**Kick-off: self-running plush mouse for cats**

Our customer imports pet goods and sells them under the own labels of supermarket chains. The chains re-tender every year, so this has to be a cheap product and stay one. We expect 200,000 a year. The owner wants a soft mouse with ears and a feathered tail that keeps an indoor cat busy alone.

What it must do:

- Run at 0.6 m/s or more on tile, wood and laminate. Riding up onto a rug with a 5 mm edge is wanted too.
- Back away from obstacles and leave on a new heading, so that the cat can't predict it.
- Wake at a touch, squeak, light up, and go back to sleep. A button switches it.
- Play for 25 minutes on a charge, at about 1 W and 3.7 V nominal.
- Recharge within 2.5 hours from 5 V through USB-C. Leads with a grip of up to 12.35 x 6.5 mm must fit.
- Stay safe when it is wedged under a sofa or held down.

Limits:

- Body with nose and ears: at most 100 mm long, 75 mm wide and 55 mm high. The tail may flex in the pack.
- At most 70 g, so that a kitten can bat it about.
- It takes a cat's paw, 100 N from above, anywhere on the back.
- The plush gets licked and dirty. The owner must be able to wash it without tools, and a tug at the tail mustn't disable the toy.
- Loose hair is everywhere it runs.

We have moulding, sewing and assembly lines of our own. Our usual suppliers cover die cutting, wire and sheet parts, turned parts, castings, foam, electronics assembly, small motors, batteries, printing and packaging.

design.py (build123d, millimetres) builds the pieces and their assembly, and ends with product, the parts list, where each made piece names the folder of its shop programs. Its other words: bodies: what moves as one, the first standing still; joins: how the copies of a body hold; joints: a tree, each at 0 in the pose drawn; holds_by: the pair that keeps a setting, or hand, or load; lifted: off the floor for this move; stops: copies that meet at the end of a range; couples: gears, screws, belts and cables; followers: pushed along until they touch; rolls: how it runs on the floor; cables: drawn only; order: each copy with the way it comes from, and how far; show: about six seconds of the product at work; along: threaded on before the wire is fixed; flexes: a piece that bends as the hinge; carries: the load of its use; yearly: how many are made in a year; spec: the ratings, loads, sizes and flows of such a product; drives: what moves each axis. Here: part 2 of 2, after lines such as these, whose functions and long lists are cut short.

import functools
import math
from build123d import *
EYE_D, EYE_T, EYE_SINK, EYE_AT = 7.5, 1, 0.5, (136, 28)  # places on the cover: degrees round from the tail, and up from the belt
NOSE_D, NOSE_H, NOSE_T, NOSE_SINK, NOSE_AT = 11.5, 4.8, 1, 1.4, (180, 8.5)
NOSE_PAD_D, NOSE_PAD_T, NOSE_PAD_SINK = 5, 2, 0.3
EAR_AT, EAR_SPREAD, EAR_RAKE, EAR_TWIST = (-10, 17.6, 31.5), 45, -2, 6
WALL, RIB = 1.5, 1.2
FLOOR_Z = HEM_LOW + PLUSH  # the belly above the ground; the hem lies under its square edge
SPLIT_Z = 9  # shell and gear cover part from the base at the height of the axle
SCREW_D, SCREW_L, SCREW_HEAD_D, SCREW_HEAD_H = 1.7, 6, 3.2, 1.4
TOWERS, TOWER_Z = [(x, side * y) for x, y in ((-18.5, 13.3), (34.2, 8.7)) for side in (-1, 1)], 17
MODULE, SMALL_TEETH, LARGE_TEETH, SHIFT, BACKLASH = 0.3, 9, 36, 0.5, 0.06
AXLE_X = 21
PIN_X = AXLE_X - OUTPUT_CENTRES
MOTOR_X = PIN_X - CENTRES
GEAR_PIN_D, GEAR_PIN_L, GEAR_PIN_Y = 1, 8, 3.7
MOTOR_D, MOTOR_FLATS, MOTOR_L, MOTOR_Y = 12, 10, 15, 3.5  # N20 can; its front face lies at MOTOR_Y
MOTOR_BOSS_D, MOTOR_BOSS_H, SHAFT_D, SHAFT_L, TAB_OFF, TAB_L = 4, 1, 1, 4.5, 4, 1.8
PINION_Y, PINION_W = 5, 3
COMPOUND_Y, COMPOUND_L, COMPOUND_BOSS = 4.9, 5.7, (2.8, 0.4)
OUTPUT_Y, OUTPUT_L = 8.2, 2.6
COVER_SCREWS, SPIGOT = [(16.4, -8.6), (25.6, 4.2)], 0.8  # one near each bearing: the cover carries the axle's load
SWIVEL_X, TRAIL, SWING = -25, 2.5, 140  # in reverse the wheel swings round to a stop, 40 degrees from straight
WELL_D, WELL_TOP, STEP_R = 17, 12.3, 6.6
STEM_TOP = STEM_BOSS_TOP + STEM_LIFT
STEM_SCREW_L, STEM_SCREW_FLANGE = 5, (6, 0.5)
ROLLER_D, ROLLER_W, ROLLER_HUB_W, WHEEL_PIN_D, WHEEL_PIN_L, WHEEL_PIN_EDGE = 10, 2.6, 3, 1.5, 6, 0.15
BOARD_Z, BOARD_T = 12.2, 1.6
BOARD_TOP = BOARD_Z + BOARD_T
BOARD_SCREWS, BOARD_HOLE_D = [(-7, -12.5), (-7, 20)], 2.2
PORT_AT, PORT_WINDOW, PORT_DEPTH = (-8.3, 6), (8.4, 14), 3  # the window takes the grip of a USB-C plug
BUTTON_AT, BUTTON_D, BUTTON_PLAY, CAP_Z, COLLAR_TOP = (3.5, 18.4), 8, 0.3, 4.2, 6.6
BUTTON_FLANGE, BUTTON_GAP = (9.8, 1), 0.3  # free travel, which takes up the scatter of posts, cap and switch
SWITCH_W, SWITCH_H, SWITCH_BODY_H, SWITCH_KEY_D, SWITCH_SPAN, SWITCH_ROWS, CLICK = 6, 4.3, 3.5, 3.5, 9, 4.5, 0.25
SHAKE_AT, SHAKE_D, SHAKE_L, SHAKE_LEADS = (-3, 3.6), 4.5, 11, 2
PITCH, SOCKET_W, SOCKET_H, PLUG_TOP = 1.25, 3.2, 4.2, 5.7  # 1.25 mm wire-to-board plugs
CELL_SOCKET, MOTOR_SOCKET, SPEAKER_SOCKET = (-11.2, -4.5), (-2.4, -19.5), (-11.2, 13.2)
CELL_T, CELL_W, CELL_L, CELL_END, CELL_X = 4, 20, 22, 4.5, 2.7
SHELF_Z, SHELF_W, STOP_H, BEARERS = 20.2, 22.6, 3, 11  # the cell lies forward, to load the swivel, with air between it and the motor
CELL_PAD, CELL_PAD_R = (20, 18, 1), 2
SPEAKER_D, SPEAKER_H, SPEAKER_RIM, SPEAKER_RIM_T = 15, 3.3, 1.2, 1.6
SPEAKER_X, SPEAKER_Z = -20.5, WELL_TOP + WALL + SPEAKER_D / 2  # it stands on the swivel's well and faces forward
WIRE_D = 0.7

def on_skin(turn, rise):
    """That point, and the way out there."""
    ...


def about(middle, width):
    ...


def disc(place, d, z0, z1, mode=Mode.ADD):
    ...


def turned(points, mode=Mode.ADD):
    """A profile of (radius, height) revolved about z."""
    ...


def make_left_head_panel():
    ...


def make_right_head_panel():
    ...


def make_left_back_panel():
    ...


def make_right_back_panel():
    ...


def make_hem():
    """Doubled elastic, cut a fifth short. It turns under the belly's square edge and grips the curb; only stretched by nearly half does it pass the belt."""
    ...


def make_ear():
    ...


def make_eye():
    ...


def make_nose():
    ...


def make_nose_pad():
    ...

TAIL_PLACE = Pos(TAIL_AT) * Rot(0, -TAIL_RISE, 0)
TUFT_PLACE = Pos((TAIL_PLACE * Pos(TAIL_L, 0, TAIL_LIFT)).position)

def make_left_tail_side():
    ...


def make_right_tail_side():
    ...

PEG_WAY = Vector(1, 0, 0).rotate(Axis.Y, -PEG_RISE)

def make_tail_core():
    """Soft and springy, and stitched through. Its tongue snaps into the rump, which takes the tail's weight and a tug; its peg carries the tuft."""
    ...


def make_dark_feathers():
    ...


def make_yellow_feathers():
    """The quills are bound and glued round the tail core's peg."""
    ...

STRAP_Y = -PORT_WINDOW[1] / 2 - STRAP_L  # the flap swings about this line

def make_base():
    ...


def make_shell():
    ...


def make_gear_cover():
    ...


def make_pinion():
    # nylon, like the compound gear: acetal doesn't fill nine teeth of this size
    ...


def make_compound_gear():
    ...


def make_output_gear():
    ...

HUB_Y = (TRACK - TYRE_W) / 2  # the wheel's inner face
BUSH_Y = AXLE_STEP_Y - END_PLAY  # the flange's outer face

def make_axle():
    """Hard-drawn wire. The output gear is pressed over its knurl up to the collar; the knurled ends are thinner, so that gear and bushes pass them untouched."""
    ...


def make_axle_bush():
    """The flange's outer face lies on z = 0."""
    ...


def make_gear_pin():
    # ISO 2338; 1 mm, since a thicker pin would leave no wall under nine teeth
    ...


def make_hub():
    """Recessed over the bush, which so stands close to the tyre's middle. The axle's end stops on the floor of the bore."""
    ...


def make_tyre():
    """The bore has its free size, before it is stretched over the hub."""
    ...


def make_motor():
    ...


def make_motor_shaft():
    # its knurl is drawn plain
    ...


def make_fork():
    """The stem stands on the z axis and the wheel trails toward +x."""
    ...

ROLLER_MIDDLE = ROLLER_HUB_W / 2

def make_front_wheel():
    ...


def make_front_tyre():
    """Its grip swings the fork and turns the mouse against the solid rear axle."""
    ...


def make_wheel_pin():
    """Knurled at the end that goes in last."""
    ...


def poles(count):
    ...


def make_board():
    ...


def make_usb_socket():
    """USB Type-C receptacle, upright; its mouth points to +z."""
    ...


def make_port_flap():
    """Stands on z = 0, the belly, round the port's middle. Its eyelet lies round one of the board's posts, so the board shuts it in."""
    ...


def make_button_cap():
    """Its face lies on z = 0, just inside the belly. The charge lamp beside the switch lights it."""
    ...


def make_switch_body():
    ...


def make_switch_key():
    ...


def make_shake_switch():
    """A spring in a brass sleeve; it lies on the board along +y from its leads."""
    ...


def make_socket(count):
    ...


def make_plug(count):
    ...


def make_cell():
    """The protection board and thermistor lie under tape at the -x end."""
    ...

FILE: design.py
def make_cell_pad():
    with BuildPart() as pad:
        with BuildSketch():
            RectangleRounded(*CELL_PAD[:2], CELL_PAD_R)
        extrude(amount=CELL_PAD[2])
    return pad.part


SPEAKER_PADS = [(-5, y, -2.5) for y in (-1.1, 1.1)]


def make_speaker():
    """The rim's front lies on z = 0 and the sound goes to +z."""
    r, cone = SPEAKER_D / 2, SPEAKER_D / 2 - SPEAKER_RIM
    with BuildPart() as speaker:
        turned([(0, -0.6), (1.5, -0.75), (2.8, -1.2), (cone, -0.5), (cone, 0), (r, 0), (r, -SPEAKER_RIM_T), (cone, -SPEAKER_RIM_T), (cone - 0.4, -2.1),
                (3.7, -2.1), (3.7, -SPEAKER_H), (0, -SPEAKER_H)])
        for x, y, z in SPEAKER_PADS:
            disc((x, y), 1.4, z, -2.1)
    return speaker.part


def make_screw(length=SCREW_L, flange=None):
    r, head = SCREW_D / 2, SCREW_HEAD_D / 2
    with BuildPart() as screw:
        turned([(0, -length), (0.15, -length), (r, 0.8 * SCREW_D - length), (r, 0), (head, 0), (head, 0.8), (head - 0.5, SCREW_HEAD_H), (0, SCREW_HEAD_H)])
        if flange:
            disc((0, 0), flange[0], 0, flange[1])
        with BuildSketch(Plane.XY.offset(SCREW_HEAD_H)):  # cross recess PH0
            Rectangle(1.8, 0.45)
            Rectangle(0.45, 1.8)
        extrude(amount=-0.9, mode=Mode.SUBTRACT)
    return screw.part


def make_swivel_screw():
    return make_screw(STEM_SCREW_L, STEM_SCREW_FLANGE)


# ---------------------------------------------------------------- places


def sewn_on(place, sink, side=1):
    point, out = on_skin(side * place[0], place[1])
    return Plane(point - out * sink, z_dir=out).location


def ear_place(side):
    x, y, z = EAR_AT
    return Pos(x, side * y, z) * Rot(-side * EAR_SPREAD, 0, 0) * Rot(0, EAR_RAKE, 0) * Rot(0, 0, -side * EAR_TWIST) * FACING_FORWARD


CELL_Z = SHELF_Z + CELL_PAD[2]
SIDEWAYS, UPSIDE_DOWN, CROSSWISE = Rot(-90, 0, 0), Rot(0, 180, 0), Rot(0, 0, 90)
FACING_FORWARD = Plane((0, 0, 0), x_dir=(0, -1, 0), z_dir=(-1, 0, 0)).location


def on_axis(x, y, z=SPLIT_Z):
    return Pos(x, y, z) * SIDEWAYS


def on_axle(side, y):
    return Pos(AXLE_X, side * y, SPLIT_Z) * Rot(-90 * side, 0, 0)


if __name__ == "__main__":
    ear, eye, hub, tyre, bush = make_ear(), make_eye(), make_hub(), make_tyre(), make_axle_bush()
    screw, socket, plug = make_screw(), make_socket(2), make_plug(2)
    assembly = Compound(children=[
        Location() * make_base(),  # Base-1
        Location() * make_shell(),  # Shell-1
        Location() * make_gear_cover(),  # Gear cover-1
        on_axis(MOTOR_X, MOTOR_Y) * make_motor(),  # Motor-1
        on_axis(MOTOR_X, MOTOR_Y - MOTOR_L) * make_motor_shaft(),  # Motor shaft-1
        on_axis(MOTOR_X, PINION_Y) * make_pinion(),  # Pinion-1
        on_axis(PIN_X, GEAR_PIN_Y) * make_gear_pin(),  # Gear pin-1
        on_axis(PIN_X, COMPOUND_Y) * make_compound_gear(),  # Compound gear-1
        on_axis(AXLE_X, 0) * make_axle(),  # Axle-1
        *[on_axle(side, BUSH_Y) * bush for side in (-1, 1)],  # Axle bush
        on_axis(AXLE_X, OUTPUT_Y) * make_output_gear(),  # Output gear-1
        *[on_axle(side, HUB_Y) * hub for side in (-1, 1)],  # Hub
        *[on_axle(side, HUB_Y) * tyre for side in (-1, 1)],  # Tyre
        Pos(SWIVEL_X, 0, 0) * make_fork(),  # Fork-1
        Pos(SWIVEL_X, 0, STEM_TOP) * make_swivel_screw(),  # Swivel screw-1
        on_axis(SWIVEL_X + TRAIL, -ROLLER_MIDDLE, ROLLER_D / 2) * make_front_wheel(),  # Front wheel-1
        on_axis(SWIVEL_X + TRAIL, -ROLLER_MIDDLE, ROLLER_D / 2) * make_front_tyre(),  # Front tyre-1
        on_axis(SWIVEL_X + TRAIL, -WHEEL_PIN_L / 2, ROLLER_D / 2) * make_wheel_pin(),  # Wheel pin-1
        Pos(0, 0, BOARD_Z) * make_board(),  # Board-1
        Pos(*PORT_AT, BOARD_Z) * UPSIDE_DOWN * make_usb_socket(),  # USB socket-1
        Pos(*PORT_AT, FLOOR_Z) * make_port_flap(),  # Port flap-1
        Pos(*BUTTON_AT, BOARD_Z) * UPSIDE_DOWN * make_switch_body(),  # Switch body-1
        Pos(*BUTTON_AT, BOARD_Z) * UPSIDE_DOWN * make_switch_key(),  # Switch key-1
        Pos(*BUTTON_AT, CAP_Z) * make_button_cap(),  # Button cap-1
        Pos(*SHAKE_AT, BOARD_TOP) * make_shake_switch(),  # Vibration switch-1
        Pos(*CELL_SOCKET, BOARD_TOP) * make_socket(3),  # Cell socket-1
        Pos(*CELL_SOCKET, BOARD_TOP) * make_plug(3),  # Cell plug-1
        *[Pos(*place, BOARD_TOP) * socket for place in (MOTOR_SOCKET, SPEAKER_SOCKET)],  # Lead socket
        *[Pos(*place, BOARD_TOP) * plug for place in (MOTOR_SOCKET, SPEAKER_SOCKET)],  # Lead plug
        Pos(CELL_X, 0, SHELF_Z) * CROSSWISE * make_cell_pad(),  # Cell pad-1
        Pos(CELL_X, 0, CELL_Z) * CROSSWISE * make_cell(),  # Cell-1
        Pos(SPEAKER_X, 0, SPEAKER_Z) * FACING_FORWARD * make_speaker(),  # Speaker-1
        *[Pos(*place, SPLIT_Z + SPIGOT + RIB) * screw for place in COVER_SCREWS],  # Screw
        *[Pos(*place, BOARD_TOP) * screw for place in BOARD_SCREWS],  # Screw
        *[Pos(*place, TOWER_Z - RIB) * UPSIDE_DOWN * screw for place in TOWERS],  # Screw
        Location() * make_left_head_panel(),  # Left head panel-1
        Location() * make_right_head_panel(),  # Right head panel-1
        Location() * make_left_back_panel(),  # Left back panel-1
        Location() * make_right_back_panel(),  # Right back panel-1
        Location() * make_hem(),  # Hem-1
        *[ear_place(side) * ear for side in (-1, 1)],  # Ear
        *[sewn_on(EYE_AT, EYE_SINK, side) * eye for side in (-1, 1)],  # Eye
        sewn_on(NOSE_AT, NOSE_SINK) * make_nose(),  # Nose-1
        sewn_on(NOSE_AT, NOSE_PAD_SINK) * make_nose_pad(),  # Nose pad-1
        TAIL_PLACE * make_left_tail_side(),  # Left tail side-1
        TAIL_PLACE * make_right_tail_side(),  # Right tail side-1
        Location() * make_tail_core(),  # Tail core-1
        TUFT_PLACE * make_yellow_feathers(),  # Yellow feathers-1
        TUFT_PLACE * make_dark_feathers(),  # Dark feathers-1
    ])


def made(name, material, finish, **more):
    return {name: {"folder": name.lower().replace(" ", "_"), "material": material, "finish": finish, **more}}


def bought(name, sold_as, material, finish, grams, **more):
    return {name: {"bought": sold_as, "material": material, "finish": finish, "grams": grams, **more}}


def wire(colour, *way):
    return {"d": WIRE_D, "finish": colour + " pvc", "through": [["chassis", list(point), list(heading)] for point, heading in way]}


YELLOW, PINK = "#f0b85e fabric", "#cf9c88 fabric"
MOTOR = "small brushed DC motor N20 with knurled shaft, 10 x 12 x 15, 3.7 V, 16000 rpm, 0.25 mN m rated, 1.2 mN m and 0.7 A stalled"
SWITCH = "tactile switch 6 x 6 x 4.3, surface mount, 1.6 N"
TUFT = "feather tuft for cat toys, dyed hackles and cock feathers with bound quills"
UP, DOWN, FORWARD, BACK, LEFT, RIGHT = (0, 0, 1), (0, 0, -1), (-1, 0, 0), (1, 0, 0), (0, -1, 0), (0, 1, 0)
PLUG_Z, TAB_Y = BOARD_TOP + PLUG_TOP, MOTOR_Y - MOTOR_L - TAB_L
LEAD_X, LEAD_Y, LEAD_Z = CELL_X - (CELL_W - 2.5) / 2, -(CELL_L + CELL_END) / 2, CELL_Z + CELL_T / 2  # where the cell's leads leave it
STAGE, STROKE = LARGE_TEETH / SMALL_TEETH, BUTTON_GAP + CLICK

product = {
    "name": "Plush running mouse for cats",
    "yearly": 200000,
    "pieces": {
        **made("Base", "ABS", "white plastic"),
        **made("Shell", "ABS", "clear"),
        **made("Gear cover", "ABS", "white plastic"),
        **made("Pinion", "PA6", "#e8dfc4 plastic"),
        **made("Compound gear", "PA6", "#e8dfc4 plastic"),
        **made("Output gear", "acetal (POM)", "white plastic"),
        **made("Axle", "steel C45", "nickel"),
        **made("Hub", "ABS", "white plastic"),
        **made("Tyre", "TPE", "dark grey rubber"),
        **made("Fork", "acetal (POM)", "white plastic"),
        **made("Front wheel", "PA6", "#e8dfc4 plastic"),
        **made("Front tyre", "TPE", "dark grey rubber"),
        **made("Wheel pin", "cold-heading steel C10C", "nickel"),
        **made("Board", "FR4", "green"),
        **made("Button cap", "ABS", "clear"),
        **made("Port flap", "TPU", "light grey rubber"),
        **made("Cell pad", "foam", "black foam"),
        **made("Left head panel", "fabric", YELLOW),
        **made("Right head panel", "fabric", YELLOW),
        **made("Left back panel", "fabric", YELLOW),
        **made("Right back panel", "fabric", YELLOW),
        **made("Hem", "fabric", "#f6ebdd fabric"),
        **made("Ear", "fabric", PINK),
        **made("Eye", "felt", "#161212 felt"),
        **made("Nose", "fabric", "#6b2410 fabric"),
        **made("Nose pad", "foam", "#6b2410 foam"),
        **made("Left tail side", "fabric", PINK),
        **made("Right tail side", "fabric", PINK),
        **made("Tail core", "TPU", "#cf9c88 rubber"),
        **bought("Yellow feathers", TUFT, "feather", "#dfae38 felt", 0.5),
        **bought("Dark feathers", TUFT, "feather", "#3a1c12 felt", 0.2),
        **bought("Motor", MOTOR, "steel", "zinc steel", 4.9),
        **bought("Motor shaft", MOTOR, "steel", "steel", 0.12),
        **bought("Cell", "lithium polymer pouch cell 402025, 3.7 V, 150 mAh, 10 C, with protection board, 10k NTC thermistor and three leads", "foil pouch, lithium polymer", "silver foil", 4),
        **bought("Speaker", "small loudspeaker 15 x 3.3, Mylar cone, 32 ohm, 0.3 W", "zinc steel", "zinc steel", 1.2),
        **bought("USB socket", "USB-C receptacle, upright, 16 pins, 5 V 3 A", "stainless steel 304", "nickel", 0.5),
        **bought("Switch body", SWITCH, "pa6", "black plastic", 0.25),
        **bought("Switch key", SWITCH, "pom", "grey plastic", 0.025),
        **bought("Vibration switch", "spring vibration switch SW-18010P, 12 V 20 mA", "brass", "black plastic", 0.3),
        **bought("Cell socket", "board socket 1.25 mm, 3 poles, upright, keyed, 1 A", "pa6", "white plastic", 0.08),
        **bought("Cell plug", "lead plug 1.25 mm, 3 poles, keyed, 1 A", "pa6", "white plastic", 0.06),
        **bought("Lead socket", "board socket 1.25 mm, 2 poles, upright, keyed, 1 A", "pa6", "white plastic", 0.06),
        **bought("Lead plug", "lead plug 1.25 mm, 2 poles, keyed, 1 A", "pa6", "white plastic", 0.05),
        **bought("Axle bush", "flanged sintered bush 2 x 4 x 2.5, flange 6 x 1, oil-soaked", "sintered bronze", "bronze", 0.27),
        **bought("Swivel screw", f"flange-head tapping screw {SCREW_D} x {STEM_SCREW_L}, cross recess PH0", "steel", "zinc steel", 0.2,
                 threads=[{"male": True, "d": SCREW_D, "pitch": -0.6, "from": [0, 0, 0], "to": [0, 0, -STEM_SCREW_L]}]),
        "Gear pin": {"bought": f"ISO2338 {GEAR_PIN_D}x{GEAR_PIN_L}"},
        "Screw": {"bought": f"TAPPING {SCREW_D}x{SCREW_L}"},
    },
    "bodies": {
        "chassis": ["Base-1"],
        "rotor": ["Motor shaft-1", "Pinion-1"],
        "countershaft": ["Compound gear-1"],
        "rear wheels": ["Axle-1", "Output gear-1", "Hub-1", "Hub-2", "Tyre-1", "Tyre-2"],
        "fork": ["Fork-1", "Wheel pin-1", "Swivel screw-1"],
        "roller": ["Front wheel-1", "Front tyre-1"],
        "button": ["Button cap-1"],
        "key": ["Switch key-1"],
        "flap": ["Port flap-1"],
    },
    "joins": [
        ["Pinion-1", "Motor shaft-1", "press"],
        *[[piece, "Axle-1", "press"] for piece in ("Output gear-1", "Hub-1", "Hub-2")],
        # the tyres are stretched over their ridges and stay in tension
        *[[f"Tyre-{k}", f"Hub-{k}", "snap"] for k in (1, 2)],
        ["Front tyre-1", "Front wheel-1", "snap"],
        ["Wheel pin-1", "Fork-1", "press"],
        ["Port flap-1", "Base-1", "press"],
        # the vibration switch's sleeve is tacked down with glue as well
        *[[piece, "Board-1", "solder"] for piece in ("USB socket-1", "Switch body-1", "Vibration switch-1", "Cell socket-1", "Lead socket-1", "Lead socket-2")],
        # the plugs hold by their contacts and a friction lock, and pull out by hand
        ["Cell plug-1", "Cell socket-1", "press"],
        *[[f"Lead plug-{k}", f"Lead socket-{k}", "press"] for k in (1, 2)],
        # the pad is double-sided foam tape, and peels off
        ["Cell pad-1", "Gear cover-1", "glue"],
        ["Cell-1", "Cell pad-1", "glue"],
        ["Speaker-1", "Base-1", "glue"],
        # ears and tail are caught in the seams by allowances that aren't drawn
        *[[f"Left {piece}-1", f"Right {piece}-1", "sew"] for piece in ("head panel", "back panel", "tail side")],
        *[[f"{side} {a}-1", f"{side} {b}-1", "sew"] for side in ("Left", "Right") for a, b in (("head panel", "back panel"), ("tail side", "back panel"))],
        *[["Hem-1", f"{side} {panel} panel-1", "sew"] for side in ("Left", "Right") for panel in ("head", "back")],
        *[[f"Ear-{k}", f"{side} {panel} panel-1", "sew"] for k, side in ((1, "Left"), (2, "Right")) for panel in ("head", "back")],
        *[[piece, f"{side} head panel-1", "sew"] for k, side in ((1, "Left"), (2, "Right")) for piece in (f"Eye-{k}", "Nose-1")],
        *[["Tail core-1", f"{side} {piece}-1", "sew"] for side in ("Left", "Right") for piece in ("tail side", "back panel")],
        *[[f"{colour} feathers-1", "Tail core-1", "glue"] for colour in ("Yellow", "Dark")],
        # hem and tongue hold the cover on, and both let go by hand for washing
        ["Hem-1", "Base-1", "snap"],
        ["Tail core-1", "Shell-1", "snap"],
    ],
    "joints": [  # gears and swivel run in grease
        {"name": "rear axle", "type": "hinge", "on": "chassis", "moves": "rear wheels", "at": [AXLE_X, 0, SPLIT_Z], "axis": LEFT},
        {"name": "compound gear", "type": "hinge", "on": "chassis", "moves": "countershaft", "at": [PIN_X, COMPOUND_Y, SPLIT_Z], "axis": LEFT},
        {"name": "motor", "type": "hinge", "on": "chassis", "moves": "rotor", "at": [MOTOR_X, MOTOR_Y, SPLIT_Z], "axis": LEFT},
        {"name": "swivel", "type": "hinge", "on": "chassis", "moves": "fork", "at": [SWIVEL_X, 0, WELL_TOP], "axis": UP, "range": [-SWING, SWING]},
        {"name": "front wheel", "type": "hinge", "on": "fork", "moves": "roller", "at": [SWIVEL_X + TRAIL, 0, ROLLER_D / 2], "axis": LEFT},
        {"name": "button", "type": "slide", "on": "chassis", "moves": "button", "at": [*BUTTON_AT, COLLAR_TOP], "axis": UP, "range": [0, STROKE]},
        {"name": "switch", "type": "slide", "on": "chassis", "moves": "key", "at": [*BUTTON_AT, BOARD_Z - SWITCH_BODY_H], "axis": UP, "range": [0, CLICK]},
        {"name": "port flap", "type": "hinge", "on": "chassis", "moves": "flap", "at": [PORT_AT[0], PORT_AT[1] + STRAP_Y, FLOOR_Z + RIB / 2], "axis": FORWARD,
         "range": [0, 110], "flexes": "Port flap-1", "lifted": True, "holds_by": ["Port flap-1", "USB socket-1"]},
    ],
    "stops": [
        *[{"joint": "swivel", "at": end, "between": ["Fork-1", "Base-1"]} for end in (-SWING, SWING)],
        {"joint": "button", "at": 0, "between": ["Button cap-1", "Base-1"]},
        {"joint": "button", "at": STROKE, "between": ["Button cap-1", "Switch key-1"]},  # the key has bottomed
        {"joint": "switch", "at": CLICK, "between": ["Switch key-1", "Switch body-1"]},
    ],
    "followers": [{"joint": "switch", "between": ["Switch key-1", "Button cap-1"], "toward": -1}],
    "couples": [
        {"follows": "compound gear", "drive": "rear axle", "ratio": -STAGE, "between": ["Compound gear-1", "Output gear-1"]},
        {"follows": "motor", "drive": "compound gear", "ratio": -STAGE, "between": ["Pinion-1", "Compound gear-1"]},
    ],
    # 16:1 at 80%: 12,000 rpm under load gives 750 rpm and 0.7 m/s
    "drives": [{"joint": "rear axle", "by": ["Motor-1", "Motor shaft-1"], "rated": 0.0032, "peak": 0.015, "speed": 4500, "brake": False}],
    "rolls": {"along": FORWARD, "wheels": [["rear axle", "Tyre-1"], ["rear axle", "Tyre-2"], ["front wheel", "Front tyre-1"]], "driven_by": "rear axle"},
    # VBUS: 5 V, 0.1 A, from the USB-C socket to the charger U1, which watches the cell's thermistor.
    # VBAT: 3.7 V, 0.28 A mean in play with sound and lights, 0.8 A peak, from the protected cell through three wires and socket BT1 (1 A).
    # VM: VBAT behind the resettable fuse F1, which holds 0.2 A and trips at 0.4: a stalled motor (0.55 A) is cut off whatever the program does.
    # Motor: driver U3 (1.8 A, with dead time, coasting and thermal shutdown), socket J3, two wires of 30 AWG.
    #   Its current returns through R7 to an ADC input of 0.55 V: 0.08 A (24 mV) rolling, 0.19 A (57 mV) with the tyres slipping, 0.55 A (165 mV) stalled.
    #   The rated torque is needed only to start; over 0.13 A once under way means a wall, and the mouse backs off.
    # Speaker: transistor Q1, socket J4, two wires.
    # Vibration switch SW2 and button SW1 sit on the board, at inputs of the controller U2, which also senses VBUS.
    # All leads are short and stay on the chassis, so the shell closes over nothing loose.
    "cables": [
        *[wire(colour, ((LEAD_X, LEAD_Y - y, LEAD_Z), FORWARD), ((CELL_SOCKET[0] - y, -8.5, LEAD_Z + 1 + y), RIGHT), ((CELL_SOCKET[0], CELL_SOCKET[1] + y, PLUG_Z), DOWN))
          for colour, y in zip(("red", "yellow", "black"), poles(3))],
        *[wire(colour, ((MOTOR_SOCKET[0], MOTOR_SOCKET[1] + y, PLUG_Z), UP), (((MOTOR_SOCKET[0] + x) / 2, inward, PLUG_Z + 4), BACK),
               ((x, inward, PLUG_Z - 1), DOWN), ((MOTOR_X, TAB_Y, z), RIGHT))
          for colour, y, x, inward, z in zip(("blue", "red"), poles(2), (4.5, 7), (-18.5, -17), about(SPLIT_Z, 2 * TAB_OFF))],
        *[wire(colour, ((SPEAKER_SOCKET[0], SPEAKER_SOCKET[1] + y, PLUG_Z), UP), ((-12, 9.5, SPEAKER_Z + 2.5 + pad[1]), LEFT),
               ((SPEAKER_X - pad[2], -pad[0], SPEAKER_Z + pad[1]), FORWARD))
          for colour, y, pad in zip(("black", "white"), poles(2), SPEAKER_PADS)],
    ],
    "order": [
        {"put": ["Base-1"]},
        {"group": "roller", "steps": [{"put": ["Front wheel-1"]}, {"put": ["Front tyre-1"], "from": LEFT, "travel": 6}]},
        {"group": "swivel", "steps": [{"put": ["Fork-1"]}, {"put": ["@roller"], "from": DOWN, "travel": 12}, {"put": ["Wheel pin-1"], "from": LEFT, "travel": 10}]},
        {"put": ["@swivel"], "from": DOWN, "travel": 22},
        {"put": ["Swivel screw-1"], "from": UP, "travel": 10},
        {"group": "axle", "steps": [
            {"put": ["Axle-1"]}, {"put": ["Output gear-1"], "from": RIGHT, "travel": 14},
            {"put": ["Axle bush-1"], "from": LEFT, "travel": 9}, {"put": ["Axle bush-2"], "from": RIGHT, "travel": 9},
            {"put": ["Hub-1"], "from": LEFT, "travel": 9}, {"put": ["Hub-2"], "from": RIGHT, "travel": 9},
            {"put": ["Tyre-1"], "from": LEFT, "travel": 9}, {"put": ["Tyre-2"], "from": RIGHT, "travel": 9}]},
        {"group": "countershaft", "steps": [{"put": ["Compound gear-1"]}, {"put": ["Gear pin-1"], "from": LEFT, "travel": 10}]},
        {"group": "motor", "steps": [{"put": ["Motor-1", "Motor shaft-1"]}, {"put": ["Pinion-1"], "from": RIGHT, "travel": 6}]},
        # axle, gear and motor are laid in one after another and turned into mesh
        {"group": "gear train", "steps": [{"put": ["@axle"]}, {"put": ["@countershaft"], "from": FORWARD, "travel": 12}, {"put": ["@motor"], "from": FORWARD, "travel": 14}]},
        {"put": ["@gear train"], "from": UP, "travel": 22},
        {"put": ["Button cap-1", "Port flap-1"], "from": UP, "travel": 22},
        {"group": "board", "steps": [
            {"put": ["Board-1"]}, {"put": ["Switch body-1", "Switch key-1"], "from": DOWN, "travel": 8}, {"put": ["USB socket-1"], "from": DOWN, "travel": 8},
            {"put": ["Vibration switch-1", "Cell socket-1", "Lead socket-1", "Lead socket-2"], "from": UP, "travel": 8}]},
        {"put": ["@board"], "from": UP, "travel": 22},
        {"put": ["Screw-3", "Screw-4"], "from": UP, "travel": 16},
        {"put": ["Gear cover-1"], "from": UP, "travel": 20},
        {"put": ["Screw-1", "Screw-2"], "from": UP, "travel": 18},
        {"put": ["Cell pad-1"], "from": UP, "travel": 10},
        {"put": ["Cell-1", "Speaker-1"], "from": UP, "travel": 14},
        {"put": ["Lead plug-1", "Lead plug-2", "Cell plug-1"], "from": UP, "travel": 10},
        {"put": ["Shell-1"], "from": UP, "travel": 25},
        {"put": ["Screw-5", "Screw-6", "Screw-7", "Screw-8"], "from": DOWN, "travel": 25},
        {"group": "tail", "steps": [
            {"put": ["Tail core-1"]}, {"put": ["Left tail side-1"], "from": LEFT, "travel": 25}, {"put": ["Right tail side-1"], "from": RIGHT, "travel": 25},
            {"put": ["Yellow feathers-1", "Dark feathers-1"], "from": tuple(PEG_WAY), "travel": 14}]},
        {"group": "cover", "steps": [
            {"put": ["@tail"]}, {"put": ["Left back panel-1"], "from": LEFT, "travel": 15}, {"put": ["Right back panel-1"], "from": RIGHT, "travel": 15},
            {"put": ["Left head panel-1"], "from": FORWARD, "travel": 15}, {"put": ["Right head panel-1"], "from": RIGHT, "travel": 15},
            {"put": ["Hem-1"], "from": DOWN, "travel": 10},
            *[{"put": [f"{piece}-{k}"], "from": [-0.5, side * 0.7, 0.5], "travel": 20} for piece in ("Eye", "Ear") for k, side in ((1, -1), (2, 1))],
            {"put": ["Nose pad-1"], "from": FORWARD, "travel": 8}, {"put": ["Nose-1"], "from": FORWARD, "travel": 10}]},
        # the hem is stretched over the core, nose first, and the tail's tongue is pushed home
        {"put": ["@cover"], "from": UP, "travel": 45},
    ],
    "show": [
        {"move": {"button": STROKE}, "seconds": 0.3},
        {"move": {"button": 0}, "light": True, "seconds": 0.3},
        {"move": {"rear axle": 1080}, "seconds": 1.6},
        {"move": {"swivel": SWING, "rear axle": 720}, "seconds": 0.9},
        {"move": {"swivel": 0, "rear axle": 1440}, "seconds": 1.2},
        {"move": {"swivel": -SWING, "rear axle": 1080}, "seconds": 0.9},
        {"move": {"swivel": 0, "rear axle": 1620}, "seconds": 1},
    ],
    "carries": [{"on": ["Shell-1"], "newtons": 100}],  # a cat's paw
    "spec": {"grams": 55, "volts": 3.7, "watts": 1, "run_hours": 0.42},
}
